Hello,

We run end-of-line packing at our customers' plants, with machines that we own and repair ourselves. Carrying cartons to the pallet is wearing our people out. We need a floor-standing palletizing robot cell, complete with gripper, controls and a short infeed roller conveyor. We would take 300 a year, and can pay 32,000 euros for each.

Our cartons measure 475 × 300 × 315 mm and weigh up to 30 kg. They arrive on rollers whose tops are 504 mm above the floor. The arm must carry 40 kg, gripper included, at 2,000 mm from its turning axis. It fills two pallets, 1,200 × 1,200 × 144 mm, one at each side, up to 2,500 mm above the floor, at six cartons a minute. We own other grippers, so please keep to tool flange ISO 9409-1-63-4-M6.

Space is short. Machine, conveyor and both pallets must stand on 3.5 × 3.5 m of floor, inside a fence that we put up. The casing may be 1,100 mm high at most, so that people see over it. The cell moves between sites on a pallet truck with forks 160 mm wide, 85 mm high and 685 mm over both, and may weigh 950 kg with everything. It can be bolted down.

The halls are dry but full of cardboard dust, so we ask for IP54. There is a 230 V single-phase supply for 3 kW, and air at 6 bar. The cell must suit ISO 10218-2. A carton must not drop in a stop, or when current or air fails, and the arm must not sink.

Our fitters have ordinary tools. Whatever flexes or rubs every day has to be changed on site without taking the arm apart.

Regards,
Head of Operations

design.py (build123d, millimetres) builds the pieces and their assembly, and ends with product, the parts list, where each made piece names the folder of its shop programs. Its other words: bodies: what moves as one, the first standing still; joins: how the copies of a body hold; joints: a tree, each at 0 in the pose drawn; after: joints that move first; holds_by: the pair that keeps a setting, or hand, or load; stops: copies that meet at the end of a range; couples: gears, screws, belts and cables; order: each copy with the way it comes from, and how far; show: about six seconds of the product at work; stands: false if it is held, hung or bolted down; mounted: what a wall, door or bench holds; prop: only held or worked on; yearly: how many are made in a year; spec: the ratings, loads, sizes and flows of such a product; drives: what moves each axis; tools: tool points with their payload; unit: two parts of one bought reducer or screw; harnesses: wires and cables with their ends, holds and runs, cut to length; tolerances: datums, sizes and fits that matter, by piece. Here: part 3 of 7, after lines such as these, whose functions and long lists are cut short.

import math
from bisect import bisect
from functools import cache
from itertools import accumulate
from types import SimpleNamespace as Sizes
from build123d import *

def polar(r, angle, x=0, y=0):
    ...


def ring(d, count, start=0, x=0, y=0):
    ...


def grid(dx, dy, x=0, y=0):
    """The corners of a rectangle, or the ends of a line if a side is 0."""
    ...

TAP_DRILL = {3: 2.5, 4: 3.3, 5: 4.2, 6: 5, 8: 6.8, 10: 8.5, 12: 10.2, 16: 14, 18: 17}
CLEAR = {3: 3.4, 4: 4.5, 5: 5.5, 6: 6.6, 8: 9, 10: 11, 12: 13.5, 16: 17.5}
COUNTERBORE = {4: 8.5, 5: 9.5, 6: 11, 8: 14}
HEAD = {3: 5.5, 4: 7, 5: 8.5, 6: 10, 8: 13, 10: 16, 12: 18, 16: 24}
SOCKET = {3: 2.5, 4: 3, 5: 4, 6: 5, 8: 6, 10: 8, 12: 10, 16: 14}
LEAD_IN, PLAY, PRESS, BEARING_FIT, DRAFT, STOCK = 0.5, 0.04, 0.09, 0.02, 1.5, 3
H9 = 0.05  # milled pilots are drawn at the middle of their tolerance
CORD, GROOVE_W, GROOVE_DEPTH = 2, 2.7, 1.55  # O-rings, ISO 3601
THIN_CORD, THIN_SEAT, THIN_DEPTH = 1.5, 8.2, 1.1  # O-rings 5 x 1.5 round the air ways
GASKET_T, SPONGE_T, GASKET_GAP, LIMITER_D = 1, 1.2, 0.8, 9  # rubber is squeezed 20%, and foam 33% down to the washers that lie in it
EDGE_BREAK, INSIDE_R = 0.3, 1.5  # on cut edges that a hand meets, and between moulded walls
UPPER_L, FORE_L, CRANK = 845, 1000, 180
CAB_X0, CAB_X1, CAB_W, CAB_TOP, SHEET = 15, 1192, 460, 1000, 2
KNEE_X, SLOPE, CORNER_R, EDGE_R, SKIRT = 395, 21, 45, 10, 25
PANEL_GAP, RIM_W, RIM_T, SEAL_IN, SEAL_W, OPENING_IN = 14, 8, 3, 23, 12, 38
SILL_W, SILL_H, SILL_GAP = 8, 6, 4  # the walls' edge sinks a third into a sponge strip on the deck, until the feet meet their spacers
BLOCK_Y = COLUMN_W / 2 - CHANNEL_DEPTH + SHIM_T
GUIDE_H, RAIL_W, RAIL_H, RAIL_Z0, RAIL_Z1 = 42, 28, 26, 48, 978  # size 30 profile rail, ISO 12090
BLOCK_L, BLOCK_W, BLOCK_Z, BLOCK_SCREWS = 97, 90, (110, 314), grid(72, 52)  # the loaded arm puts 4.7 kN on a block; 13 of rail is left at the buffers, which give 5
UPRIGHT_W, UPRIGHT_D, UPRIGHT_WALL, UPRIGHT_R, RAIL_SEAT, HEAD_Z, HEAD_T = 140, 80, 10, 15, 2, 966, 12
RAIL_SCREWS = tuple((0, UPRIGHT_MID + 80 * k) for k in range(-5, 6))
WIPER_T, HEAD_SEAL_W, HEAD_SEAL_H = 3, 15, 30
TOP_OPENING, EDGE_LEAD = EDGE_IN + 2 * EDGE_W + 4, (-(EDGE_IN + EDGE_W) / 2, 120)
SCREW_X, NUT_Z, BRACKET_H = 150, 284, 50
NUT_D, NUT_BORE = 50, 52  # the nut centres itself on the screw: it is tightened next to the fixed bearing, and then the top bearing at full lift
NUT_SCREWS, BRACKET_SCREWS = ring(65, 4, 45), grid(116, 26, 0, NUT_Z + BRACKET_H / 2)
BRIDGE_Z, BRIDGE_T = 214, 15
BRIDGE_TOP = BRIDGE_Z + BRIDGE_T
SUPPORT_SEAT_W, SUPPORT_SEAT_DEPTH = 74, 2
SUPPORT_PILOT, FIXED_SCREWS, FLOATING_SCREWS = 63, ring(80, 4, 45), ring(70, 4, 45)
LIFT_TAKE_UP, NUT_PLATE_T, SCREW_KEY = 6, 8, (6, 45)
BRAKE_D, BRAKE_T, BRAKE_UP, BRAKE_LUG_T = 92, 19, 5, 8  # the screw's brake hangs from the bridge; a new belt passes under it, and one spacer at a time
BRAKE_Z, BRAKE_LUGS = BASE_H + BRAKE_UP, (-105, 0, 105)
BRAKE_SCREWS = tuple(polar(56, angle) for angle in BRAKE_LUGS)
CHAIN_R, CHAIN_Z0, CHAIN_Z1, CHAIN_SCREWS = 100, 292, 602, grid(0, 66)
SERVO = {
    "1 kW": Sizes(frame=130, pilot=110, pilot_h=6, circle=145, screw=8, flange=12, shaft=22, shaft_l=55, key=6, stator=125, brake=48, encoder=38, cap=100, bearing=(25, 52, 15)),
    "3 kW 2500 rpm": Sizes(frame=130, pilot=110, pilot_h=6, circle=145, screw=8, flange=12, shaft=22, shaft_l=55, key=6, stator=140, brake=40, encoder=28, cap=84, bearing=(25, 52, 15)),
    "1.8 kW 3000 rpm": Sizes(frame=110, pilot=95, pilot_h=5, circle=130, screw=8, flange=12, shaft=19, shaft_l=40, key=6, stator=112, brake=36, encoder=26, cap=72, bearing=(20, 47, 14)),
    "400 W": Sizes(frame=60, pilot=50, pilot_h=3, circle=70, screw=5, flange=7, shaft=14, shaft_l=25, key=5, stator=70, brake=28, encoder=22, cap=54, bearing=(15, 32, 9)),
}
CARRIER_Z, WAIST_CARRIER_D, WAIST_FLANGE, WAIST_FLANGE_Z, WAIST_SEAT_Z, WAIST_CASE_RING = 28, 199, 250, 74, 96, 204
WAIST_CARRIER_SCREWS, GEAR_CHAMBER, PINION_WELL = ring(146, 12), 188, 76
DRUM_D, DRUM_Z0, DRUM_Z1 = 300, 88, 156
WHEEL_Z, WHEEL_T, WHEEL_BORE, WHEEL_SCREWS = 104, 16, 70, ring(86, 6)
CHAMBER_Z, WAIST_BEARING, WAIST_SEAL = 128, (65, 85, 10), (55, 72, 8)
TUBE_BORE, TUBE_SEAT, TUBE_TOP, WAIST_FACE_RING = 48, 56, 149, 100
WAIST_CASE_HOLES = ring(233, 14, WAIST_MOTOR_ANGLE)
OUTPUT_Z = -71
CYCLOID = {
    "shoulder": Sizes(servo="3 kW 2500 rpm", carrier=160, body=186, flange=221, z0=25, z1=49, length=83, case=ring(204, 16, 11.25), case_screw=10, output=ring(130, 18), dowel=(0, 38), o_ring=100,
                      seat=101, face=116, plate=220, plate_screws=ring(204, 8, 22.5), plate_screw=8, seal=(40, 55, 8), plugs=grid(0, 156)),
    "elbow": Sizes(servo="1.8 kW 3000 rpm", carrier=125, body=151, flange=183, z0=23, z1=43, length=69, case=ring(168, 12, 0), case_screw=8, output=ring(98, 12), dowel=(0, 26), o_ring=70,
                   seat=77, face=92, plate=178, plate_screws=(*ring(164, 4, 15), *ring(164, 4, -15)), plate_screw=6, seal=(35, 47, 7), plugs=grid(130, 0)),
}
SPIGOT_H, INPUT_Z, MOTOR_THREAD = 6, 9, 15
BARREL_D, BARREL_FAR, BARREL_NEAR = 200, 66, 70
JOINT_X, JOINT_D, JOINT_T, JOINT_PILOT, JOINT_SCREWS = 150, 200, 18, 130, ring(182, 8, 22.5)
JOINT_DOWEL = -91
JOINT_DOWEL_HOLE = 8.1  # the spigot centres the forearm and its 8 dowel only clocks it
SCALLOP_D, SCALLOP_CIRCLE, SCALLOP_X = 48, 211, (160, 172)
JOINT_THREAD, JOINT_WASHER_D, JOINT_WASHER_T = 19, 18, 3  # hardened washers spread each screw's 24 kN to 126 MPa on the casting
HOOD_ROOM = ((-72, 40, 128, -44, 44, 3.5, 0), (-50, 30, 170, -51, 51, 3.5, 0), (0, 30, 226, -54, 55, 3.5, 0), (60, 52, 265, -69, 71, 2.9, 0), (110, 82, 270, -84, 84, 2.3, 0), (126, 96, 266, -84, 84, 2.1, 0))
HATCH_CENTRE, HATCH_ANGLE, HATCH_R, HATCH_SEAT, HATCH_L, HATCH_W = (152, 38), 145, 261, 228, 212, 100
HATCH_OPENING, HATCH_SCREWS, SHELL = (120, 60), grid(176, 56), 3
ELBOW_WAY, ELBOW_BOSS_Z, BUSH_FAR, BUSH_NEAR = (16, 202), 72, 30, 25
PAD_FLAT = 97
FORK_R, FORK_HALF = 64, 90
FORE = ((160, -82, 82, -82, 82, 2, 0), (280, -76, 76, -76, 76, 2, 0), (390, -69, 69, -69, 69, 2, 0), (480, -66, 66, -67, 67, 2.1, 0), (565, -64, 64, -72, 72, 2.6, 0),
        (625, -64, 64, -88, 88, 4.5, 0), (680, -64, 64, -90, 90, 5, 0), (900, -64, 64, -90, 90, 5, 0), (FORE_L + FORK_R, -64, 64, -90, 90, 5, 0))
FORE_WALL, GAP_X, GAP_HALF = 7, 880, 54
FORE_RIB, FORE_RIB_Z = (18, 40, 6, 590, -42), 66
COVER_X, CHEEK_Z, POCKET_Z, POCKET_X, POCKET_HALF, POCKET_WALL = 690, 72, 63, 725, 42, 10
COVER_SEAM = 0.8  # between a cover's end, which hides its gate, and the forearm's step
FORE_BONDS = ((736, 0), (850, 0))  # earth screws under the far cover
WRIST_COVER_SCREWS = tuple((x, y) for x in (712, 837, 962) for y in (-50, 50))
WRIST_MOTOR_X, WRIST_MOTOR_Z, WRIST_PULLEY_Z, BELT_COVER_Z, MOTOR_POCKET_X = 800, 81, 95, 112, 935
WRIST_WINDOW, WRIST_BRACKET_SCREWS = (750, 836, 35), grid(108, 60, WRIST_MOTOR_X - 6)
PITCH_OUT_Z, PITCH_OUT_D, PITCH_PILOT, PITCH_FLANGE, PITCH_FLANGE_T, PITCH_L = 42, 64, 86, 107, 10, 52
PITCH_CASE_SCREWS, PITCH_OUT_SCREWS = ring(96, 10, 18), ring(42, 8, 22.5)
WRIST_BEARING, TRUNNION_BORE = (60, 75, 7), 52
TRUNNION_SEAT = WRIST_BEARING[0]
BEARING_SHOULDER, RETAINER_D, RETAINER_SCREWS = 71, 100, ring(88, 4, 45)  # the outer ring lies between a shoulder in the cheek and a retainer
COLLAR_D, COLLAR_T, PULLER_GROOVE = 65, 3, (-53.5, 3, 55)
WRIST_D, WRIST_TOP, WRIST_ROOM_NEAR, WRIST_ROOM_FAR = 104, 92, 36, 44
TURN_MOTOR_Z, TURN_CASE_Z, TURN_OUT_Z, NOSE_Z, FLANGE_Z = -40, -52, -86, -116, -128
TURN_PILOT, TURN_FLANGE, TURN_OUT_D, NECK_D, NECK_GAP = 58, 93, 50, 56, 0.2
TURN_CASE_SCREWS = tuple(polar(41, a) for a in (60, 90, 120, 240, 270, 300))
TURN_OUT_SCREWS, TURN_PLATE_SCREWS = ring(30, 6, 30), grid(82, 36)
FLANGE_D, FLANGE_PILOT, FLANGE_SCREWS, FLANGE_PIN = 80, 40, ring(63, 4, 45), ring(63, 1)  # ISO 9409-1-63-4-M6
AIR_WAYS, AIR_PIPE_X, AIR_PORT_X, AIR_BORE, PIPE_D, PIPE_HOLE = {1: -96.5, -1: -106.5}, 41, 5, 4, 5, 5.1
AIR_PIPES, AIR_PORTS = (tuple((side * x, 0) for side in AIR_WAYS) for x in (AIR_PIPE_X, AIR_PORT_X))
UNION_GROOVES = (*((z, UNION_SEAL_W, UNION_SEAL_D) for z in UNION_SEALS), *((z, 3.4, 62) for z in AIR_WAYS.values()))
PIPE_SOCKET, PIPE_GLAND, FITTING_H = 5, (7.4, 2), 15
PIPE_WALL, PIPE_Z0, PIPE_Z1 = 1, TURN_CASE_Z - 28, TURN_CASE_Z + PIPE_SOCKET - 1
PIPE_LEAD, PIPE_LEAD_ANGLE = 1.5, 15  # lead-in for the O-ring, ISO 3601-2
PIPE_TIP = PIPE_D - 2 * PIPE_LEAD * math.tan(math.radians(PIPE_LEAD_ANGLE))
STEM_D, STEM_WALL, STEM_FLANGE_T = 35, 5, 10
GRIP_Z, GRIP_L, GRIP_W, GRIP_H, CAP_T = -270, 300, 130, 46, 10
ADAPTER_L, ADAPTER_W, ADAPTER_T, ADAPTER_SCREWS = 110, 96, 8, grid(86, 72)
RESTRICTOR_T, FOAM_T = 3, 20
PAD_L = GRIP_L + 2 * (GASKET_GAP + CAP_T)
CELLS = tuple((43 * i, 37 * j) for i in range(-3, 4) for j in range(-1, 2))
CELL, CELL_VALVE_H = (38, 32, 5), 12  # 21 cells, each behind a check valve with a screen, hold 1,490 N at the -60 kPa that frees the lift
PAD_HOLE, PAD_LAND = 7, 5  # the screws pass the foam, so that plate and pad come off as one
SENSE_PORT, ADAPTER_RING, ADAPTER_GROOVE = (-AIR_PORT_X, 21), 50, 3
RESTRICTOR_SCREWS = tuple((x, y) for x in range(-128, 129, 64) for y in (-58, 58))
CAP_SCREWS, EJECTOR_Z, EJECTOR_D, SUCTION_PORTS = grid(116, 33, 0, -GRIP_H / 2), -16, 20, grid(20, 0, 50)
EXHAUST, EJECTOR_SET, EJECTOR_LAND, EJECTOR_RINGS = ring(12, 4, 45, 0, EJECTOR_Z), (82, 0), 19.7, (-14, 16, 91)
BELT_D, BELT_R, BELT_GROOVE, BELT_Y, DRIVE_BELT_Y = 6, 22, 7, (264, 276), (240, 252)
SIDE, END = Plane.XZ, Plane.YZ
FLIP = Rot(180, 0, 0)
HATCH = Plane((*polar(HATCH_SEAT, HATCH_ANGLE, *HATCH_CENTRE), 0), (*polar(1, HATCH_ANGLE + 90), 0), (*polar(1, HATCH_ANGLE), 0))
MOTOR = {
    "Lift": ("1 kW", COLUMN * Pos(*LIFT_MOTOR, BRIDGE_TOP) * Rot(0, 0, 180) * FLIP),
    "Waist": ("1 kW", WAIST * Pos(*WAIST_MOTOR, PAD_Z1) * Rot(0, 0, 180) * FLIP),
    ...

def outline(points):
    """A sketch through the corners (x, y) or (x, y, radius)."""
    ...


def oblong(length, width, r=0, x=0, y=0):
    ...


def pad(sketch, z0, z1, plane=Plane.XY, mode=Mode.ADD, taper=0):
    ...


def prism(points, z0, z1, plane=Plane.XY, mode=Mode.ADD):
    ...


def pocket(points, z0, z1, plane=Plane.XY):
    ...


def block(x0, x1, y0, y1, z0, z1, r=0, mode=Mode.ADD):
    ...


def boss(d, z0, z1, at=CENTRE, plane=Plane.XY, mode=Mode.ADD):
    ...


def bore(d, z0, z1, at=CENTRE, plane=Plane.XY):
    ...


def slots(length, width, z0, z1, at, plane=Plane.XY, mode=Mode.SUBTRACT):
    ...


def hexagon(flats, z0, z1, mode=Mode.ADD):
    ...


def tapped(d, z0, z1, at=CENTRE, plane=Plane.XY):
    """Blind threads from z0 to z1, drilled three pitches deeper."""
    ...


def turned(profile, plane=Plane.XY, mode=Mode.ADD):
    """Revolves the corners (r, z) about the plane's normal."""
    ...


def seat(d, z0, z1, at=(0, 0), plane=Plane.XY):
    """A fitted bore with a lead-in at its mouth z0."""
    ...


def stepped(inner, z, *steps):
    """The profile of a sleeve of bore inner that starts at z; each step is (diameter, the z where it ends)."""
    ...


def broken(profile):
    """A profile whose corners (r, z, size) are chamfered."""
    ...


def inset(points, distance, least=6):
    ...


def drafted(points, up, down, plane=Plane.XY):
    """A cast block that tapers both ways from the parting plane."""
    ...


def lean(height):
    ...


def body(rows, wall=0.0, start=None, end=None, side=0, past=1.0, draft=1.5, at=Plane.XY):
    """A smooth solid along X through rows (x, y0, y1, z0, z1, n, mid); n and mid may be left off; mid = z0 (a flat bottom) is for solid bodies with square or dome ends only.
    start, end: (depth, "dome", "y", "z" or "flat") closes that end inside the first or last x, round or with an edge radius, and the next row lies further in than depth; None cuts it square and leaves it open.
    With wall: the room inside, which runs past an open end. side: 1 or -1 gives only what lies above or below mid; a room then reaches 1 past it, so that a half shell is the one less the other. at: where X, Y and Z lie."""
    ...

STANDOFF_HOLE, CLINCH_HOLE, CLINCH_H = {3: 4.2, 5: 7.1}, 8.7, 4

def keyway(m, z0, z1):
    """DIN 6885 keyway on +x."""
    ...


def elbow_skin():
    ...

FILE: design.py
def elbow_room(stock=0):
    with BuildPart() as part:
        add(body(HOOD_ROOM))
        bore(BARREL_D + 2, -BARREL_D, BARREL_D)
        split(bisect_by=HATCH.offset(-9), keep=Keep.BOTTOM)
        bore(14, 0, -18, HATCH_SCREWS, HATCH)
        boss(JOINT_PILOT - 2 * stock, HOOD_ROOM[-1][0] - 6, JOINT_X + 1, [(CRANK, 0)], END)
        prism(oblong(*HATCH_OPENING, HATCH_OPENING[1] / 2 - 0.5), -12, 1, HATCH)
    return part.part


def make_elbow_housing():
    c = CYCLOID["elbow"]
    with BuildPart() as part:
        add(elbow_skin())
        split(bisect_by=HATCH, keep=Keep.BOTTOM)
        add(elbow_room(), mode=Mode.SUBTRACT)
        bore(c.flange + 2, -BARREL_D, OUTPUT_Z + c.z1)
        bore(c.plate + 2, BARREL_D, OUTPUT_Z + c.seat)
        seat(c.body + H9, OUTPUT_Z + c.z1, 0)
        seat(c.body + H9, OUTPUT_Z + c.seat, 0)
        tapped(c.case_screw, OUTPUT_Z + c.z1, OUTPUT_Z + c.z1 + 18, c.case)
        tapped(c.plate_screw, OUTPUT_Z + c.seat, OUTPUT_Z + c.seat - 13, c.plate_screws)
        seat(JOINT_PILOT + H9, JOINT_X, JOINT_X - 5, (CRANK, 0), END)
        tapped(8, JOINT_X, JOINT_X - JOINT_THREAD, [(CRANK + u, v) for u, v in JOINT_SCREWS], END)
        bore(JOINT_DOWEL_HOLE, JOINT_X, JOINT_X - 12, [(CRANK, JOINT_DOWEL)], END)
        bore(BUSH_FAR, 0, -BARREL_D, [ELBOW_WAY])
        bore(BUSH_NEAR, 0, BARREL_D, [ELBOW_WAY])
        block(PAD_FLAT, PAD_FLAT + 10, -30, 26, -BARREL_D, BARREL_D, mode=Mode.SUBTRACT)
        tapped(4, 0, -10, HATCH_SCREWS, HATCH)
    return part.part


def screw_bosses(shell, z, points):
    """Bosses under a moulded shell, with wells for the heads of M4 screws."""
    with BuildPart() as bosses:
        for p in points:
            turned([(0, z), (6, z), (6 + lean(40), z + 40), (0, z + 40)], Plane((*p, 0)))
        add(shell, mode=Mode.INTERSECT)
    add(bosses.part)
    for p in points:
        turned([(0, z), (CLEAR[4] / 2, z), (CLEAR[4] / 2, z + 4), (4, z + 4), (4 + lean(36), z + 40), (0, z + 40)], Plane((*p, 0)), Mode.SUBTRACT)


def coved(room, *ends):
    """A moulded shell's room, rounded where its end walls at these x meet roof and sides."""
    rim = room.faces().sort_by(Axis.Z)[0].edges()
    return room.solid().fillet(INSIDE_R, [e for e in room.edges() if e not in rim and any(abs(e.center().X - x) < 8 for x in ends)])


def make_elbow_back_cover():
    def dome(less):
        half, r = HATCH_W / 2 - less + 1, HATCH_R - less
        with BuildPart() as solid:
            drafted(oblong(HATCH_L - 2 * less, HATCH_W - 2 * less, 8 - less), 40, 0)
            turned([(0, -half), (r, -half, 22 - less), (r, half, 22 - less), (0, half)], SIDE.shift_origin((0, 0, -HATCH_SEAT)), Mode.INTERSECT)
        return solid.part

    with BuildPart() as part:
        add(dome(0))
        add(coved(dome(SHELL), -HATCH_L / 2, HATCH_L / 2), mode=Mode.SUBTRACT)
        screw_bosses(dome(1), 0, HATCH_SCREWS)
    return part.part


def make_elbow_back_gasket():
    with BuildPart() as part:
        prism(oblong(HATCH_L, HATCH_W, 8), 0, SPONGE_T)
        pocket(oblong(*HATCH_OPENING, 20), 0, SPONGE_T)
        bore(LIMITER_D + 0.5, 0, SPONGE_T, HATCH_SCREWS)
    return part.part


# Forearm and wrist

@cache
def fork_skin(wall=0):
    return body(FORE[5:] if wall else FORE, wall, end=(FORK_R, "z"))


def fork_gap():
    return [(GAP_X, -GAP_HALF, 20), (FORE_L + 100, -GAP_HALF), (FORE_L + 100, GAP_HALF), (GAP_X, GAP_HALF, 20)]


def cheek_pocket():
    with BuildSketch() as sketch:
        add(outline([(POCKET_X, -POCKET_HALF, 11), (FORE_L, -POCKET_HALF), (FORE_L, POCKET_HALF), (POCKET_X, POCKET_HALF, 11)]))
        with Locations((FORE_L, 0)):
            Circle(PITCH_FLANGE / 2 + 0.5)
    return sketch.sketch


def motor_pocket():
    return outline(oblong(MOTOR_POCKET_X - POCKET_X, 2 * POCKET_HALF, 11, (MOTOR_POCKET_X + POCKET_X) / 2))


def forearm_room():
    with BuildPart() as part:
        add(body([(JOINT_X + JOINT_T, *FORE[0][1:]), *FORE[1:7], (GAP_X - 9, *FORE[7][1:])], FORE_WALL))
        for side in (1, -1):
            pocket([(COVER_X - 70, side * 95), (COVER_X - 8, side * 63), (POCKET_X - 20, side * 63), (POCKET_X - 6, side * (POCKET_Z - POCKET_WALL)), (GAP_X, side * (POCKET_Z - POCKET_WALL)), (GAP_X, side * 95)], -100, 100, SIDE)
        boss(JOINT_PILOT - 20, JOINT_X - 5, JOINT_X + JOINT_T + 2, plane=END)
    return part.part


def forearm_skin():
    with BuildPart() as part:
        add(fork_skin())
        drafted(oblong(*FORE_RIB), FORE_RIB_Z, FORE_RIB_Z)
        turned(broken([(0, JOINT_X - 4), ((JOINT_PILOT - PLAY) / 2, JOINT_X - 4, LEAD_IN), ((JOINT_PILOT - PLAY) / 2, JOINT_X), (JOINT_D / 2, JOINT_X), (JOINT_D / 2, JOINT_X + JOINT_T - 2), (0, JOINT_X + JOINT_T + 8)]), END)
    return part.part


def make_forearm():
    x0, x1, half = WRIST_WINDOW
    with BuildPart() as part:
        add(forearm_skin())
        add(forearm_room(), mode=Mode.SUBTRACT)
        pocket(fork_gap(), -100, 100, SIDE)
        for side in (1, -1):
            block(COVER_X, FORE_L + 100, -100, 100, side * CHEEK_Z, side * 100, mode=Mode.SUBTRACT)
            pad(motor_pocket() if side > 0 else cheek_pocket(), side * CHEEK_Z, side * POCKET_Z, mode=Mode.SUBTRACT)
            block(x0, x1, -half, half, 0, side * CHEEK_Z, 9, Mode.SUBTRACT)
            tapped(4, side * CHEEK_Z, side * (CHEEK_Z - 9), WRIST_COVER_SCREWS)
        seat(PITCH_PILOT + H9, CHEEK_Z, 0, (FORE_L, 0))
        seat(WRIST_BEARING[1] - BEARING_FIT, -POCKET_Z, WRIST_BEARING[2] - POCKET_Z, (FORE_L, 0))
        bore(BEARING_SHOULDER, -POCKET_Z, 0, [(FORE_L, 0)])
        bore(4, -POCKET_Z, 0, RETAINER_SCREWS, Plane((FORE_L, 0, 0)))
        bore(5, -POCKET_Z, -45, FORE_BONDS)
        tapped(5, CHEEK_Z, CHEEK_Z - 12, PITCH_CASE_SCREWS, Plane((FORE_L, 0, 0)))
        bore(5, POCKET_Z, 45, WRIST_BRACKET_SCREWS)
        bore(CLEAR[8], JOINT_X, JOINT_X + JOINT_T, JOINT_SCREWS, END)
        bore(8, JOINT_X, JOINT_X + JOINT_T, [(0, JOINT_DOWEL)], END)
        bore(SCALLOP_D, *SCALLOP_X, ring(SCALLOP_CIRCLE, 8, 22.5), END)
    return part.part


def make_wrist_cover():
    z, x = CHEEK_Z + GASKET_GAP, COVER_X + COVER_SEAM

    def cheek(less):
        with BuildPart() as solid:
            add(fork_skin(less))
            prism([(x + less, z), (FORE_L + 100, z), (FORE_L + 100, z + 30), (x + less + lean(30), z + 30)], -100, 100, SIDE, Mode.INTERSECT)
        return solid.part

    with BuildPart() as part:
        add(cheek(0))
        add(coved(cheek(2.5), x), mode=Mode.SUBTRACT)
        screw_bosses(cheek(1), z, WRIST_COVER_SCREWS)
    return part.part


def make_belt_cover():
    """Rises from the forearm's skin to clear the wrist's reducer and belt."""
    z, x, w = CHEEK_Z + GASKET_GAP, COVER_X + COVER_SEAM, FORK_R - 6

    def section(at, eave, ridge, top, r, less):
        half = [(w + lean(20), z - 20, 0), (w - lean(eave - z), eave, r), (ridge, top, 25)]
        return END.offset(at) * outline(inset(half + [(-p[0], *p[1:]) for p in half[::-1]], less, 3))

    def hood(less):
        low = section(COVER_X, z + 5, 44, FORK_HALF, 8, less)
        high = section(WRIST_MOTOR_X - 25, BELT_COVER_Z - 18, 38, BELT_COVER_Z, 20, less)
        with BuildPart() as solid:
            loft([low, high], ruled=True)
            extrude(high, FORE_L - WRIST_MOTOR_X + 25, dir=(1, 0, 0))
            revolve(solid.faces().sort_by(Axis.X)[-1].split(SIDE), Axis((FORE_L, 0, 0), (0, 0, 1)), 180)
            prism([(x + less, z), (FORE_L + 100, z), (FORE_L + 100, z + 50), (x + less + lean(50), z + 50)], -100, 100, SIDE, Mode.INTERSECT)
        return solid.part

    with BuildPart() as part:
        add(hood(0))
        add(coved(hood(2.5), x), mode=Mode.SUBTRACT)
        screw_bosses(hood(1), z, WRIST_COVER_SCREWS)
    return part.part


def make_wrist_gasket():
    r = FORK_R - 6
    with BuildPart() as part:
        block(COVER_X + COVER_SEAM + 0.5, FORE_L, -r, r, 0, SPONGE_T)
        boss(2 * r, 0, SPONGE_T, [(FORE_L, 0)])
        pad(cheek_pocket(), 0, SPONGE_T, mode=Mode.SUBTRACT)
        bore(LIMITER_D + 0.5, 0, SPONGE_T, WRIST_COVER_SCREWS)
    return part.part


def make_wrist_motor_bracket():
    m, t = SERVO["400 W"], 5
    with BuildPart() as part:
        prism(oblong(132, 80, 10, WRIST_MOTOR_X - 6), 0, t)
        bore(m.pilot + 0.3, 0, t, [(WRIST_MOTOR_X, 0)])
        bore(m.screw, 0, t, ring(m.circle, 4, 45, WRIST_MOTOR_X))
        with BuildSketch():
            with Locations(*WRIST_BRACKET_SCREWS):
                SlotOverall(CLEAR[5] + 4, CLEAR[5])
        extrude(amount=t, mode=Mode.SUBTRACT)
    return part.part


@cache
def wrist_body_skin():
    r = WRIST_D / 2
    with BuildPart() as part:
        turned([(0, TURN_MOTOR_Z), (r, TURN_MOTOR_Z), (r, WRIST_TOP - 3, 22), (0, WRIST_TOP + 1)])
        turned([(0, -r), (36, -r), (38, 0), (40, 0), (38, PITCH_OUT_Z + 4), (0, PITCH_OUT_Z + 4)], SIDE)
    return part.part


def wrist_body_room():
    r = WRIST_D / 2 - 5
    with BuildPart() as part:
        turned([(0, TURN_MOTOR_Z), (r, TURN_MOTOR_Z), (r, WRIST_TOP - 8, 16), (0, WRIST_TOP - 6)])
        block(-r - 1, r + 1, 2 - WRIST_ROOM_NEAR, WRIST_ROOM_FAR, TURN_MOTOR_Z, WRIST_TOP, mode=Mode.INTERSECT)
        bore(16, TURN_MOTOR_Z, TURN_MOTOR_Z + 18, TURN_PLATE_SCREWS)
    return part.part


def make_wrist_body():
    with BuildPart() as part:
        add(wrist_body_skin())
        add(wrist_body_room(), mode=Mode.SUBTRACT)
        bore(PITCH_PILOT + 4, WRIST_D, PITCH_OUT_Z + 2, plane=SIDE)
        seat(PITCH_OUT_D, PITCH_OUT_Z + 2, PITCH_OUT_Z, plane=SIDE)
        seat(TRUNNION_SEAT, -WRIST_D / 2, WRIST_ROOM_NEAR, plane=SIDE)
        bore(CLEAR[8], 0, WRIST_D, PITCH_OUT_SCREWS, SIDE)
        tapped(5, TURN_MOTOR_Z, TURN_MOTOR_Z + 12, TURN_PLATE_SCREWS)
    return part.part


def trunnion_profile():
    """Pressed into the wrist body up to its collar before the bearing comes; the inner ring then slides on, and is bonded where it comes to rest."""
    journal, press, inner, face = (WRIST_BEARING[0] - PLAY) / 2, (TRUNNION_SEAT + PRESS) / 2, TRUNNION_BORE / 2, -WRIST_D / 2
    return broken([(inner, -POCKET_Z, 1.5), (journal, -POCKET_Z, LEAD_IN), (journal, face - COLLAR_T), (COLLAR_D / 2, face - COLLAR_T), (COLLAR_D / 2, face), (press, face),
                   (press, -WRIST_ROOM_FAR, LEAD_IN), (inner, -WRIST_ROOM_FAR, 1.5)])


def make_trunnion():
    z, width, root = PULLER_GROOVE
    with BuildPart() as part:
        turned(trunnion_profile())
        bore(root, z - width / 2, z + width / 2)
    return part.part


def make_bearing_retainer():
    with BuildPart() as part:
        boss(RETAINER_D, 0, SHEET)
        bore(BEARING_SHOULDER, 0, SHEET)
        bore(CLEAR[4], 0, SHEET, RETAINER_SCREWS)
    return part.part


def tool_motor_plate_profile():
    r, pilot = WRIST_D / 2, SERVO["400 W"].pilot / 2
    return broken([(TURN_PILOT / 2, TURN_CASE_Z, LEAD_IN), (r, TURN_CASE_Z, LEAD_IN), (r, TURN_MOTOR_Z, LEAD_IN), (pilot, TURN_MOTOR_Z, LEAD_IN), (pilot, TURN_CASE_Z + 2.5), (TURN_PILOT / 2, TURN_CASE_Z + 2.5)])


def make_tool_motor_plate():
    with BuildPart() as part:
        turned(tool_motor_plate_profile())
        bore(5, TURN_MOTOR_Z, TURN_CASE_Z, ring(SERVO["400 W"].circle, 4, 45))
        bore(5, TURN_MOTOR_Z, TURN_CASE_Z, [*TURN_CASE_SCREWS, *AIR_PIPES])
        bore(PIPE_HOLE, TURN_CASE_Z, TURN_CASE_Z + PIPE_SOCKET, AIR_PIPES)
        bore(PIPE_GLAND[0], TURN_CASE_Z, TURN_CASE_Z + PIPE_GLAND[1], AIR_PIPES)
        bore(CLEAR[5], TURN_MOTOR_Z, TURN_CASE_Z, TURN_PLATE_SCREWS)
        bore(COUNTERBORE[5], TURN_CASE_Z, TURN_CASE_Z + 6, TURN_PLATE_SCREWS)
    return part.part


def wrist_nose_profile():
    r, neck = WRIST_D / 2, NECK_D / 2 + NECK_GAP
    return broken([(neck, NOSE_Z, LEAD_IN), (r - 5, NOSE_Z), (r, NOSE_Z + 9), (r, TURN_CASE_Z - 0.3, LEAD_IN), (TURN_FLANGE / 2, TURN_CASE_Z - 0.3, LEAD_IN), (TURN_FLANGE / 2, TURN_CASE_Z - 12),
                   (36.5, TURN_CASE_Z - 12), (36.5, TURN_OUT_Z - 1), (neck, TURN_OUT_Z - 1, LEAD_IN)])


def make_wrist_nose():
    with BuildPart() as part:
        turned(wrist_nose_profile())
        for z, width, root in UNION_GROOVES:
            bore(root, z - width / 2, z + width / 2)
        bore(CLEAR[5], NOSE_Z, TURN_CASE_Z, TURN_CASE_SCREWS)
        bore(COUNTERBORE[5], NOSE_Z, NOSE_Z + 14, TURN_CASE_SCREWS)
        for side, z in AIR_WAYS.items():
            bore(PIPE_HOLE, TURN_CASE_Z, z - 2, [(side * AIR_PIPE_X, 0)])
            bore(TAP_DRILL[4], 0, side * WRIST_D, [(0, z)], END)
            bore(4, side * (WRIST_D / 2 - 7), side * WRIST_D, [(0, z)], END)
    return part.part

def make_air_pipe():
    """Bonded in the nose; it passes the reducer's flange, and its tapered end plugs into an O-ring in the motor plate."""
    r = PIPE_D / 2
    with BuildPart() as part:
        turned([(r - PIPE_WALL, PIPE_Z0), (r, PIPE_Z0), (r, PIPE_Z1 - PIPE_LEAD), (PIPE_TIP / 2, PIPE_Z1), (r - PIPE_WALL, PIPE_Z1)])
    return part.part


def tool_flange_profile(stock=0):
    """The neck is hardened and ground for the seals, and tapers to enter them."""
    neck, r, pilot, seat_r = NECK_D / 2 + stock, FLANGE_D / 2, FLANGE_PILOT / 2 - stock, TURN_OUT_D / 2 - stock
    return broken([(0, FLANGE_Z + 6), (pilot, FLANGE_Z + 6), (pilot, FLANGE_Z, LEAD_IN + stock), (r, FLANGE_Z, LEAD_IN), (r, NOSE_Z - 1, LEAD_IN), (neck, NOSE_Z - 1, LEAD_IN - stock),
                   (neck, TURN_OUT_Z - 2 - 4 * stock), (NECK_D / 2 - 1, TURN_OUT_Z + 2), (seat_r, TURN_OUT_Z + 2, LEAD_IN + stock), (seat_r, TURN_OUT_Z), (0, TURN_OUT_Z)])


def make_tool_flange():
    with BuildPart() as part:
        turned(tool_flange_profile())
        bore(CLEAR[5], FLANGE_Z, TURN_OUT_Z, TURN_OUT_SCREWS)
        bore(COUNTERBORE[5], FLANGE_Z, FLANGE_Z + 15, TURN_OUT_SCREWS)
        for side, z in AIR_WAYS.items():
            bore(AIR_BORE, FLANGE_Z, z + 2, [(side * AIR_PORT_X, 0)])
            bore(TAP_DRILL[4], side * AIR_PORT_X, side * NECK_D, [(0, z)], END)
        bore(6, FLANGE_Z, NOSE_Z, [*FLANGE_SCREWS, *FLANGE_PIN])
    return part.part


# Gripper

STEM_SPIGOT = 5.9


def stem_flange_profile():
    r, spigot, plug = FLANGE_D / 2, (FLANGE_PILOT - PLAY) / 2, STEM_D / 2 - STEM_WALL - 0.2
    return broken([(0, -STEM_FLANGE_T - 4), (plug, -STEM_FLANGE_T - 4, LEAD_IN), (plug, -STEM_FLANGE_T), (r, -STEM_FLANGE_T, 2), (r, 0, LEAD_IN), (spigot, 0), (spigot, STEM_SPIGOT, LEAD_IN), (0, STEM_SPIGOT)])


def air_ports(z0, z1):
    """One takes the feed pipe; the other opens into the stem, which is the sensing line."""
    for d, at in zip((PIPE_HOLE, AIR_BORE), AIR_PORTS):
        bore(d, z0, z1, [at])


def make_stem_flange():
    with BuildPart() as part:
        turned(stem_flange_profile())
        bore(CLEAR[6], 0, -STEM_FLANGE_T, FLANGE_SCREWS)
        bore(6, 0, -STEM_FLANGE_T, FLANGE_PIN)
        air_ports(STEM_SPIGOT, -2 * STEM_FLANGE_T)
        bore(THIN_SEAT, STEM_SPIGOT, STEM_SPIGOT - THIN_DEPTH, AIR_PORTS)
    return part.part


def make_stem():
    """Steel, for its welds: a swing with the full load ranges them over 32 MPa, under their fatigue limit."""
    with BuildPart() as part:
        turned(stepped(STEM_D - 2 * STEM_WALL, GRIP_Z + ADAPTER_T, (STEM_D, FLANGE_Z - STEM_FLANGE_T)))
    return part.part


def make_feed_pipe():
    with BuildPart() as part:
        turned(stepped(AIR_BORE, GRIP_Z + 1, (PIPE_D, FLANGE_Z + 4)))
    return part.part


def make_adapter_plate():
    with BuildPart() as part:
        prism(oblong(ADAPTER_L, ADAPTER_W, 10), 0, ADAPTER_T)
        bore(CLEAR[8], 0, ADAPTER_T, ADAPTER_SCREWS)
        air_ports(0, ADAPTER_T)
    return part.part


def chamber_section():
    """An open extrusion with a groove along each side, screw ribs, and a bore for the ejector."""
    w, h = GRIP_W / 2, GRIP_H
    half = [(w - 14, 0), (w - 14, -2), (w - 11, -2), (w - 11, 0), (w, 0, 2), (w, -20), (w - 4, -20), (w - 4, -27), (w, -27), (w, -h), (w - 13, -h), (w - 13, -35, 2), (w - 9, -31, 2), (w - 9, -16, 2), (w - 14, -12, 2), (w - 14, -7, 2),
            (44, -7, 2), (44, -23, 4), (28, -23, 4), (28, -6, 2), (14, -6, 2), (14, -30, 9)]
    with BuildSketch() as sketch:
        add(outline(half + [(-p[0], *p[1:]) for p in half[::-1]]))
        with Locations((0, EJECTOR_Z)):
            Circle(EJECTOR_D / 2, mode=Mode.SUBTRACT)
    return sketch.sketch


def make_gripper_chamber():
    with BuildPart() as part:
        pad(chamber_section(), -GRIP_L / 2, GRIP_L / 2, END)
        tapped(8, 0, -14, ADAPTER_SCREWS)
        bore(THIN_SEAT, 0, -THIN_DEPTH, AIR_PORTS[:1])
        turned(stepped(ADAPTER_RING, 0, (ADAPTER_RING + 2 * ADAPTER_GROOVE, -GROOVE_DEPTH)), mode=Mode.SUBTRACT)
        with BuildSketch():
            SlotCenterPoint((SENSE_PORT[0], SENSE_PORT[1] / 2), SENSE_PORT, AIR_BORE)
        extrude(amount=-2, mode=Mode.SUBTRACT)
        bore(TAP_DRILL[4], 0, -10, [SENSE_PORT])
        seat(EJECTOR_D, GRIP_L / 2, GRIP_L / 2 - 2, (0, EJECTOR_Z), END)
        bore(AIR_BORE, 0, EJECTOR_Z, AIR_PORTS[:1])
        bore(9, -GRIP_H, EJECTOR_Z, SUCTION_PORTS)
        bore(4, -GRIP_H, EJECTOR_Z, [EJECTOR_SET])
        tapped(3, -GRIP_H, 7 - GRIP_H, RESTRICTOR_SCREWS)
        for end in (1, -1):
            tapped(4, end * GRIP_L / 2, end * (GRIP_L / 2 - 12), CAP_SCREWS, END)
    return part.part


def make_end_cap():
    with BuildPart() as part:
        block(-GRIP_W / 2, GRIP_W / 2, -GRIP_H, 0, 0, CAP_T, 2)
        bore(CLEAR[4], 0, CAP_T, CAP_SCREWS)
        bore(COUNTERBORE[4], CAP_T - 4, CAP_T, CAP_SCREWS)
        bore(4.5, 0, CAP_T, EXHAUST)
    return part.part


def make_cap_gasket():
    with BuildPart() as part:
        block(-GRIP_W / 2, GRIP_W / 2, -GRIP_H, 0, 0, GASKET_T, 2)
        bore(CLEAR[4], 0, GASKET_T, CAP_SCREWS)
        bore(EJECTOR_D, 0, GASKET_T, [(0, EJECTOR_Z)])
    return part.part


def make_restrictor_gasket():
    with BuildPart() as part:
        prism(oblong(PAD_L, GRIP_W, 3), 0, GASKET_T)
        pocket(oblong(GRIP_L, GRIP_W - 26, 3), 0, GASKET_T)
        bore(CLEAR[3], 0, GASKET_T, RESTRICTOR_SCREWS)
    return part.part


def make_restrictor_plate():
    with BuildPart() as part:
        prism(oblong(PAD_L, GRIP_W, 3), 0, RESTRICTOR_T)
        bore(5, 0, RESTRICTOR_T, CELLS)
        with Locations(*[Pos(*p) * FLIP for p in RESTRICTOR_SCREWS]):
            CounterSinkHole(CLEAR[3] / 2, 3.36, counter_sink_angle=90)
    return part.part


def make_foam_pad():
    with BuildPart() as part:
        with BuildSketch():
            RectangleRounded(PAD_L, GRIP_W, 3)
            with Locations(*CELLS):
                RectangleRounded(*CELL, mode=Mode.SUBTRACT)
            with Locations(*RESTRICTOR_SCREWS):
                Circle(PAD_HOLE / 2 + PAD_LAND)
                Circle(PAD_HOLE / 2, mode=Mode.SUBTRACT)
            RectangleRounded(PAD_L, GRIP_W, 3, mode=Mode.INTERSECT)
        extrude(amount=FOAM_T)
    return part.part


def make_stop_pad():
    """A fender under the barrel, in the crook of the arm. It takes no drive torque: the dog and its block stop the joint."""
    with BuildPart() as part:
        prism(oblong(24, 40, 3, 6, 42), 0, 25)
    return part.part


# Standard parts

@cache
def cap_screw(d, length):
    with BuildPart() as part:
        turned(stepped(0, -length, (d, 0), (HEAD[d], d)))
        hexagon(SOCKET[d], 0.45 * d, d, Mode.SUBTRACT)
    return part.part


def low_head_screw():
    """DIN 7984, M8 x 16."""
    with BuildPart() as part:
        turned(stepped(0, -16, (8, 0), (HEAD[8], 5)))
        hexagon(5, 1.2, 5, Mode.SUBTRACT)
    return part.part


@cache
def button_screw(d, length):
    with BuildPart() as part:
        turned([(0, -length), (d / 2, -length), (d / 2, 0), (0.95 * d, 0), (0.86 * d, 0.22 * d), (0.38 * d, 0.55 * d), (0, 0.55 * d)])
        hexagon(0.6 * d, 0.15 * d, d, Mode.SUBTRACT)
    return part.part


@cache
def sunk_screw(d, length):
    with BuildPart() as part:
        turned([(0, -length), (d / 2, -length), (d / 2, -0.62 * d), (1.12 * d, 0), (0, 0)])
    return part.part


@cache
def hex_bolt(d, length):
    with BuildPart() as part:
        boss(d, -length, 0)
        hexagon(HEAD[d], 0, {8: 5.3, 10: 6.4}[d])
    return part.part


@cache
def hex_nut(d):
    with BuildPart() as part:
        hexagon(HEAD[d], 0, {8: 6.8, 16: 14.8}[d])
        bore(d, 0, d)
    return part.part


@cache
def sleeve(inner, z, *steps):
    with BuildPart() as part:
        turned(stepped(inner, z, *steps))
    return part.part


@cache
def o_ring(inner, cord=CORD):
    with BuildPart() as part:
        Torus((inner + cord) / 2, cord / 2)
    return part.part


@cache
def lip_seal(shaft, outer, width):
    """DIN 3760."""
    with BuildPart() as part:
        turned([(shaft / 2, 1), (shaft / 2 + 2, 1), (shaft / 2 + 2.5, width - 2), (outer / 2 - 2, width - 2), (outer / 2 - 2, 0), (outer / 2, 0), (outer / 2, width), (shaft / 2 + 1, width), (shaft / 2, 3)])
    return part.part


def bearing_ring(size, outer):
    middle = (size[0] + size[1]) / 2
    return sleeve(middle + 0.1, 0, (size[1], size[2])) if outer else sleeve(size[0], 0, (middle, size[2]))


def clinch_nut():
    return sleeve(6, -0.9, (CLINCH_HOLE, 0), (11, CLINCH_H))


def grommet(inner, hole, wall):
    return sleeve(inner, -3, (hole + 7, 0), (hole, wall), (hole + 7, wall + 3))


# Servo motors: the flange face is z = 0, the shaft points to +z, the socket is on +x

def motor_section(m, z0, z1):
    corner = m.circle / math.sqrt(8) - HEAD[m.screw] / 2 - 1
    prism(oblong(m.frame, m.frame), z0, z1)
    for x, y in grid(2 * corner + m.frame, 2 * corner + m.frame):
        pocket(oblong(m.frame, m.frame, HEAD[m.screw] / 2 + 1, x, y), z0, z1)


@cache
def servo_stator(size):
    m = SERVO[size]
    _, outer, width = m.bearing
    with BuildPart() as part:
        motor_section(m, -m.flange, -m.stator)
        slots(m.frame / 16, 3, -m.flange - 10, 8 - m.stator, grid(m.frame / 4, m.frame))
        slots(3, m.frame / 16, -m.flange - 10, 8 - m.stator, grid(m.frame, m.frame / 4))
        prism(oblong(m.frame, m.frame, m.screw), 0, -m.flange)
        boss(m.pilot - PLAY, 0, m.pilot_h)
        bore(CLEAR[m.screw], 0, -m.flange, ring(m.circle, 4, 45))
        turned(stepped(0, m.pilot_h, (m.shaft + 1, 0), (outer, -width), (0.6 * m.frame, width - m.stator), (outer, -m.stator)), mode=Mode.SUBTRACT)
    return part.part


@cache
def servo_rotor(size):
    m = SERVO[size]
    journal, _, width = m.bearing
    tail = -m.stator - m.brake
    with BuildPart() as part:
        turned(stepped(0, m.shaft_l, (m.shaft - 0.02, -0.1), (journal - PLAY, -width - 0.05), (0.6 * m.frame - 2, width - m.stator + 0.05), (journal - PLAY, -m.stator - 6),
                       (0.6 * m.frame, -m.stator - 11), (10, tail - 6), (36, tail - 8)))
        block(0, m.shaft / 2 + 2.5, 0.02 - m.key / 2, m.key / 2 - 0.02, 10, m.shaft_l)
        bore(m.key, m.shaft_l, m.shaft_l - 3 * m.key)
    return part.part


def motor_socket(name):
    """The middle of the socket's mouth and its way out, on the motor."""
    m = SERVO[MOTOR[name][0]]
    edge, z = m.frame / 2, -m.stator - 14
    return {"Lift": ((edge + 24, 0, z - 22), (0, 0, -1)), "Waist": ((edge + 10, 0, z), (1, 0, 0)), "Shoulder": ((edge + 20, 0, z + 16), (0, 0, 1)), "Elbow": ((edge + 22, 0, z), (1, 0, 0)),
            "Wrist": ((edge + 4, 0, z), (1, 0, 0)), "Tool": ((edge + 4, 0, z - 4), (0, 0, 1))}[name]


@cache
def servo_brake(name):
    m = SERVO[MOTOR[name][0]]
    at, out = motor_socket(name)
    edge, z, socket = m.frame / 2, -m.stator - 14, 27 if name == "Shoulder" else 22  # M23 or M17
    with BuildPart() as part:
        if name == "Shoulder":
            turned([(0, -m.stator), (edge, -m.stator), (edge - 8, -m.stator - m.brake, 6), (0, -m.stator - m.brake)])
        else:
            motor_section(m, -m.stator, -m.stator - m.brake)
        turned(stepped(0, -m.stator, (m.bearing[0] + 1, -m.stator - 5.8), (0.6 * m.frame + 2, -m.stator - 11.2), (12, -m.stator - m.brake)), mode=Mode.SUBTRACT)
        if m.frame > 60:
            block(edge - 13, edge + 9, -22, 22, -m.stator - 1, 2 - m.stator - m.brake, 3)
            boss(socket, edge, at[0] + socket / 2 * (not out[0]), [(0, z)], END)
            boss(socket - 1, 0, -16, plane=Plane(at, z_dir=out))
        else:
            block(edge - 1, edge + 4 + 4 * out[2], -7, 7, z - 12, z + 6 - 10 * out[2])
    return part.part


@cache
def servo_encoder(size):
    m = SERVO[size]
    z = -m.stator - m.brake
    with BuildPart() as part:
        turned([(20, z), (m.cap / 2, z), (m.cap / 2 - 1, z - m.encoder, 4), (0, z - m.encoder), (0, z - 10), (20, z - 10)])
        bore(m.cap / 12, z - m.encoder, z - m.encoder + 4, ring(0.76 * m.cap, 4, 45))
    return part.part


def motor_bearings(name):
    size, place = MOTOR[name]
    return [place * Pos(0, 0, z) for z in (-SERVO[size].bearing[2], -SERVO[size].stator)]


def motor_screws(name):
    size, place = MOTOR[name]
    return under(place, ring(SERVO[size].circle, 4, 45), -SERVO[size].flange)


# Reducers

def cycloid_case(joint):
    c = CYCLOID[joint]
    with BuildPart() as part:
        turned(stepped(c.carrier - 19.9, 13, (c.body - PLAY, c.z0), (c.flange, c.z1), (c.body - PLAY, c.length)))
        bore(c.carrier + 0.1, c.z0 - 0.05, c.z1 + 0.05)
        bore(CLEAR[c.case_screw], c.z0, c.z1, c.case)
        turned(oblong(2 * GROOVE_DEPTH, GROOVE_W, 0, c.body / 2, c.z1 + SPIGOT_H), mode=Mode.SUBTRACT)
    return part.part


def input_step(c):
    return c.face - SERVO[c.servo].shaft_l - 10


def cycloid_carrier(joint):
    c = CYCLOID[joint]
    with BuildPart() as part:
        turned(stepped(25, 0, (c.carrier - PLAY, 12.5), (c.carrier - 20, c.z0), (c.carrier, c.z1), (c.carrier - 20, c.length - 2)))
        bore(c.seal[0] + 2, input_step(c) - 1, c.length)
        bore(10, 0, 12.5, c.output)
        bore(10.02, 0, 11, [c.dowel])
        turned(oblong(GROOVE_W, 2 * GROOVE_DEPTH, 0, (c.o_ring + CORD) / 2), mode=Mode.SUBTRACT)
    return part.part


def cycloid_input(joint):
    c = CYCLOID[joint]
    m = SERVO[c.servo]
    with BuildPart() as part:
        turned(stepped(CLEAR[6], INPUT_Z, (24, input_step(c)), (c.seal[0], c.face - 9)))
        bore(m.shaft, c.face - m.shaft_l, c.face)
        keyway(m, c.face - m.shaft_l, c.face)
    return part.part


def waist_case():
    with BuildPart() as part:
        turned(stepped(180.1, CARRIER_Z + 18, (216, WAIST_FLANGE_Z), (WAIST_FLANGE - PLAY, WAIST_SEAT_Z)))
        bore(WAIST_CARRIER_D + 0.1, WAIST_FLANGE_Z - 18.05, DRUM_Z0 - 3.95)
        bore(CLEAR[8], WAIST_FLANGE_Z, WAIST_SEAT_Z, WAIST_CASE_HOLES)
        bore(COUNTERBORE[8], WAIST_FLANGE_Z, WAIST_FLANGE_Z + 9, WAIST_CASE_HOLES)
        turned(oblong(GROOVE_W, 2 * GROOVE_DEPTH, 0, (WAIST_CASE_RING + CORD) / 2, WAIST_SEAT_Z), mode=Mode.SUBTRACT)
    return part.part


def waist_carrier():
    with BuildPart() as part:
        turned(stepped(TUBE_SEAT + 2, CARRIER_Z, (WAIST_CARRIER_D - PLAY, CARRIER_Z + 17.5), (180, WAIST_FLANGE_Z - 18), (WAIST_CARRIER_D, DRUM_Z0 - 4), (180, WAIST_SEAT_Z + 4)))
        bore(102, WHEEL_Z - 10, WHEEL_Z)
        bore(WHEEL_BORE + 0.1, WAIST_FLANGE_Z - 0.1, CHAMBER_Z)
        bore(12, CARRIER_Z, CARRIER_Z + 20, WAIST_CARRIER_SCREWS)
        turned(oblong(GROOVE_W, 2 * GROOVE_DEPTH, 0, (WAIST_FACE_RING + CORD) / 2, CARRIER_Z), mode=Mode.SUBTRACT)
    return part.part


def centre_gear():
    with BuildPart() as part:
        turned(stepped(TUBE_SEAT + 1, WAIST_FLANGE_Z, (WHEEL_BORE, WHEEL_Z - 9), (100, WHEEL_Z), (WHEEL_BORE - PLAY, CHAMBER_Z), (WAIST_BEARING[0], CHAMBER_Z + WAIST_BEARING[2])))
        bore(6, WHEEL_Z - 9, WHEEL_Z, WHEEL_SCREWS)
    return part.part


def pitch_case():
    back = PITCH_OUT_Z + PITCH_L
    with BuildPart() as part:
        turned(stepped(12.1, PITCH_OUT_Z + 4, (79, GAP_HALF), (PITCH_PILOT - PLAY, CHEEK_Z), (PITCH_FLANGE, CHEEK_Z + PITCH_FLANGE_T), (67, back - 6), (40, back)))
        turned(stepped(0, PITCH_OUT_Z, (PITCH_OUT_D + 0.1, 47.95), (74.1, 53.05), (PITCH_OUT_D + 0.1, 80)), mode=Mode.SUBTRACT)
        bore(CLEAR[5], CHEEK_Z, CHEEK_Z + PITCH_FLANGE_T, PITCH_CASE_SCREWS)
    return part.part


def pitch_flexspline():
    with BuildPart() as part:
        turned(stepped(0, PITCH_OUT_Z, (PITCH_OUT_D - PLAY, 48), (74, 53), (PITCH_OUT_D - 0.4, 79.5)))
        bore(PITCH_OUT_D - 2.4, 58, 80)
        bore(8, PITCH_OUT_Z, PITCH_OUT_Z + 12, PITCH_OUT_SCREWS)
    return part.part


def pitch_generator():
    with BuildPart() as part:
        turned(stepped(0, 58.1, (20, 69), (PITCH_OUT_D - 2.6, 79.9), (11.98, WRIST_PULLEY_Z + 12)))
        block(5, 7, -6, 6, WRIST_PULLEY_Z, WRIST_PULLEY_Z + 12, mode=Mode.SUBTRACT)
    return part.part


def turn_case():
    with BuildPart() as part:
        turned(stepped(TURN_OUT_D + 0.1, TURN_CASE_Z + 2, (TURN_PILOT - PLAY, TURN_CASE_Z), (TURN_FLANGE - PLAY, TURN_CASE_Z - 12), (72, TURN_OUT_Z + 3)))
        bore(60.1, TURN_OUT_Z + 4.95, TURN_OUT_Z + 11.05)
        bore(CLEAR[5], TURN_CASE_Z, TURN_CASE_Z - 12, ring(82, 12))
    return part.part


def turn_flexspline():
    with BuildPart() as part:
        turned(stepped(0, TURN_OUT_Z, (TURN_OUT_D - PLAY, TURN_OUT_Z + 5), (60, TURN_OUT_Z + 11), (TURN_OUT_D - 0.4, TURN_CASE_Z - 1)))
        bore(TURN_OUT_D - 2.4, TURN_OUT_Z + 11, TURN_CASE_Z)
        bore(5, TURN_OUT_Z, TURN_OUT_Z + 10, TURN_OUT_SCREWS)
    return part.part


def turn_generator():
    m = SERVO["400 W"]
    with BuildPart() as part:
        turned(stepped(CLEAR[5], 12, (TURN_OUT_D - 2.6, 21), (26, m.shaft_l + 3)))
        bore(m.shaft, 0, m.shaft_l)
        keyway(m, 0, m.shaft_l)
    return part.part


# Belts, rails and screw

def pitch_radius(teeth):
    return 5 * teeth / (2 * math.pi)  # HTD 5M


@cache
def timing_pulley(teeth, width, hub, shaft, key=0):
    r = pitch_radius(teeth) - 0.57
    with BuildPart() as part:
        turned(stepped(shaft, 0, (2 * r + 5, 1), (2 * r, width + 2), (2 * r + 5, width + 3)))
        if hub:
            turned(stepped(shaft, width + 3, (min(2 * r, 44), width + 3 + hub)))
        bore(3.2, 1, width + 2, ring(2 * r - 1.1, teeth))
        if key:
            keyway(Sizes(shaft=shaft, key=key), 0, width + 3 + hub)
        bore(4, 0, 30, [(0, width + 3 + hub / 2 if hub else (width + 3) / 2)], END)
    return part.part


@cache
def timing_belt(first, second, centres, width):
    def loop(out):
        a, b = pitch_radius(first) + out, pitch_radius(second) + out
        angle = 90 + math.degrees(math.asin((b - a) / centres))
        with BuildSketch() as sketch:
            with BuildLine():
                left = CenterArc((0, 0), a, angle, 360 - 2 * angle)
                right = CenterArc((centres, 0), b, -angle, 2 * angle)
                Line(left @ 1, right @ 0)
                Line(right @ 1, left @ 0)
            make_face()
        return sketch.sketch

    with BuildPart() as part:
        pad(loop(1.2), 1.5, 1.5 + width)
        pad(loop(-0.57), 1.5, 1.5 + width, mode=Mode.SUBTRACT)
    return part.part


@cache
def round_belt(centres):
    with BuildPart() as part:
        with BuildLine():
            left = CenterArc((0, 0), BELT_R, 90, 180)
            right = CenterArc((centres, 0), BELT_R, -90, 180)
            Line(left @ 1, right @ 0)
            Line(right @ 1, left @ 0)
        with BuildSketch(END):
            with Locations((BELT_R, 0)):
                Circle(BELT_D / 2)
        sweep()
    return part.part


def rail_section(play=0):
    w, base = RAIL_W / 2 + play, BLOCK_Y + GUIDE_H
    half = [(w, base), (w, base - 9), (w - 4, base - 12), (w - 4, base - 17), (w, base - 20), (w, base - RAIL_H - play)]
    return half + [(-x, y) for x, y in half[::-1]]


@cache
def guide_rail():
    with BuildPart() as part:
        prism(rail_section(), RAIL_Z0, RAIL_Z1)
        bore(CLEAR[8], -BLOCK_Y, -BLOCK_Y - GUIDE_H, RAIL_SCREWS, SIDE)
        bore(COUNTERBORE[8], -BLOCK_Y, 14 - BLOCK_Y - GUIDE_H, RAIL_SCREWS, SIDE)
    return part.part


@cache
def guide_block():
    with BuildPart() as part:
        block(-BLOCK_W / 2, BLOCK_W / 2, BLOCK_Y, BLOCK_Y + 16, -35, 35)
        block(-28, 28, BLOCK_Y + 0.5, BLOCK_Y + GUIDE_H - 6, -BLOCK_L / 2, BLOCK_L / 2)
        pocket(rail_section(0.03), -BLOCK_L, BLOCK_L)
        bore(CLEAR[8], -BLOCK_Y, -BLOCK_Y - 16, BLOCK_SCREWS, SIDE)
    return part.part


SCREW_SHOULDER, FLOATING_TOP, SCREW_FLOAT = BRIDGE_TOP + 33, HEAD_Z + SUPPORT_SEAT_DEPTH, 4
FLOATING_Z, FLOATING_FLANGE = FLOATING_TOP - 20, FLOATING_TOP - 11


def screw_key():
    """DIN 6885 A, through the pulley and the brake's hub."""
    width, length = SCREW_KEY
    with BuildPart() as part:
        with BuildSketch(END.offset(6.5)):
            with Locations((0, BRAKE_Z + 3 + length / 2)):
                SlotOverall(length, width - 0.02, 90)
        extrude(amount=width)
    return part.part


def ball_screw():
    with BuildPart() as part:
        turned(stepped(0, BRAKE_Z + 1, (19.98, BRIDGE_Z - 10), (25, BRIDGE_Z - 0.05), (24.96, SCREW_SHOULDER + 0.05), (32, FLOATING_Z - SCREW_FLOAT), (19.96, FLOATING_TOP - SCREW_FLOAT)))
        add(screw_key(), mode=Mode.SUBTRACT)
    return part.part


def screw_brake():
    with BuildPart() as part:
        boss(BRAKE_D, 0, BRAKE_T)
        for angle in BRAKE_LUGS:
            prism(oblong(34, 14, 6, BRAKE_D / 2), BRAKE_T - BRAKE_LUG_T, BRAKE_T, Plane.XY.rotated((0, 0, angle)))
        turned(stepped(0, 0, (33, 4), (72, 8), (33, BRAKE_T)), mode=Mode.SUBTRACT)
        bore(6, 0, BRAKE_T, BRAKE_SCREWS)
    return part.part


def brake_rotor():
    with BuildPart() as part:
        turned(stepped(20, 1, (32, 4.05), (70, 7.95), (32, BRAKE_T)))
        keyway(Sizes(shaft=20, key=SCREW_KEY[0]), 0, BRAKE_T)
    return part.part


def ball_nut():
    with BuildPart() as part:
        turned(stepped(32.1, NUT_Z - 12, (80, NUT_Z), (NUT_D - PLAY, NUT_Z + BRACKET_H)))
        bore(CLEAR[8], NUT_Z - 12, NUT_Z, NUT_SCREWS)
    return part.part


def fixed_support():
    with BuildPart() as part:
        turned(stepped(0, BRIDGE_Z, (SUPPORT_PILOT - PLAY, SCREW_SHOULDER - 10), (50, SCREW_SHOULDER)))
        prism(oblong(79, 79, 8), BRIDGE_TOP, BRIDGE_TOP + 15)
        bore(25, BRIDGE_Z, SCREW_SHOULDER)
        bore(CLEAR[8], BRIDGE_TOP, BRIDGE_TOP + 15, FIXED_SCREWS)
    return part.part


def floating_support():
    with BuildPart() as part:
        boss(57, FLOATING_Z, FLOATING_TOP)
        prism(oblong(68, 68, 8), FLOATING_FLANGE, FLOATING_TOP)
        bore(20, FLOATING_Z, FLOATING_TOP)
        bore(CLEAR[6], FLOATING_FLANGE, FLOATING_TOP, FLOATING_SCREWS)
    return part.part


def energy_chain():
    def strand(half, width, mode):
        x = -2 * CHAIN_R
        pad(Face(Wire([Edge.make_line((x - half, CHAIN_Z1), (x - half, CHAIN_Z0)), Edge.make_three_point_arc((x - half, CHAIN_Z0), (x / 2, CHAIN_Z0 - CHAIN_R - half), (half, CHAIN_Z0)), Edge.make_line((half, CHAIN_Z0), (-half, CHAIN_Z0)),
                       Edge.make_three_point_arc((-half, CHAIN_Z0), (x / 2, CHAIN_Z0 - CHAIN_R + half), (x + half, CHAIN_Z0)), Edge.make_line((x + half, CHAIN_Z0), (x + half, CHAIN_Z1)), Edge.make_line((x + half, CHAIN_Z1), (x - half, CHAIN_Z1))])),
            -width / 2, width / 2, SIDE, mode)

    with BuildPart() as part:
        strand(20, 54, Mode.ADD)
        strand(17, 42, Mode.SUBTRACT)
        slots(50, 26, -21, 21, [(-2 * CHAIN_R, z) for z in range(CHAIN_Z0 + 20, CHAIN_Z1 - 20, 44)], SIDE)
        for angle in range(205, 340, 26):
            pocket([polar(r, angle + a, -CHAIN_R, CHAIN_Z0) for r, a in ((70, -7), (130, -7), (130, 7), (70, 7))], -21, 21, SIDE)
    return part.part


@cache
def chain_end():
    with BuildPart() as part:
        prism(oblong(46, 80, 4), 0, 14)
        pocket(oblong(34, 42), 0, 14)
        pocket(oblong(46, 44), 10, 14)
        bore(5, 0, 14, CHAIN_SCREWS)
    return part.part


# Cabinet fittings: the panel's outer face is z = 0

@cache
def panel_seal(shape):
    # A hollow bulb, 20 high when free, that the shut panel squeezes 30% with 80 N a metre; drawn solid and nearly as squeezed
    with BuildPart() as part:
        prism(inset(shape, SEAL_IN, 18), -1.5, PANEL_GAP + 1.5)
        pocket(inset(shape, SEAL_IN + SEAL_W), -1.5, PANEL_GAP + 1.5)
    return part.part


def head_seal():
    """At its free height; the cabinet's top squeezes it by a third onto the lift head."""
    inner, top = TOP_OPENING + 4, CAB_TOP - 1
    with BuildPart() as part:
        prism(oblong(inner + 2 * HEAD_SEAL_W, inner + 2 * HEAD_SEAL_W, 10), top - HEAD_SEAL_H, top)
        pocket(oblong(inner, inner, 4), top - HEAD_SEAL_H, top)
    return part.part


def sill_seal():
    """At its free height, under the middle of the walls' edge all round."""
    out = (SILL_W - SHEET) / 2
    w = CAB_W / 2 + out
    shape = [(CAB_X0 - out, -w, CORNER_R + out), (CAB_X1 + out, -w, 0), (CAB_X1 + out, w, 0), (CAB_X0 - out, w, CORNER_R + out)]
    with BuildPart() as part:
        prism(shape, 0, SILL_H)
        pocket(inset(shape, SILL_W, 0), 0, SILL_H)
    return part.part
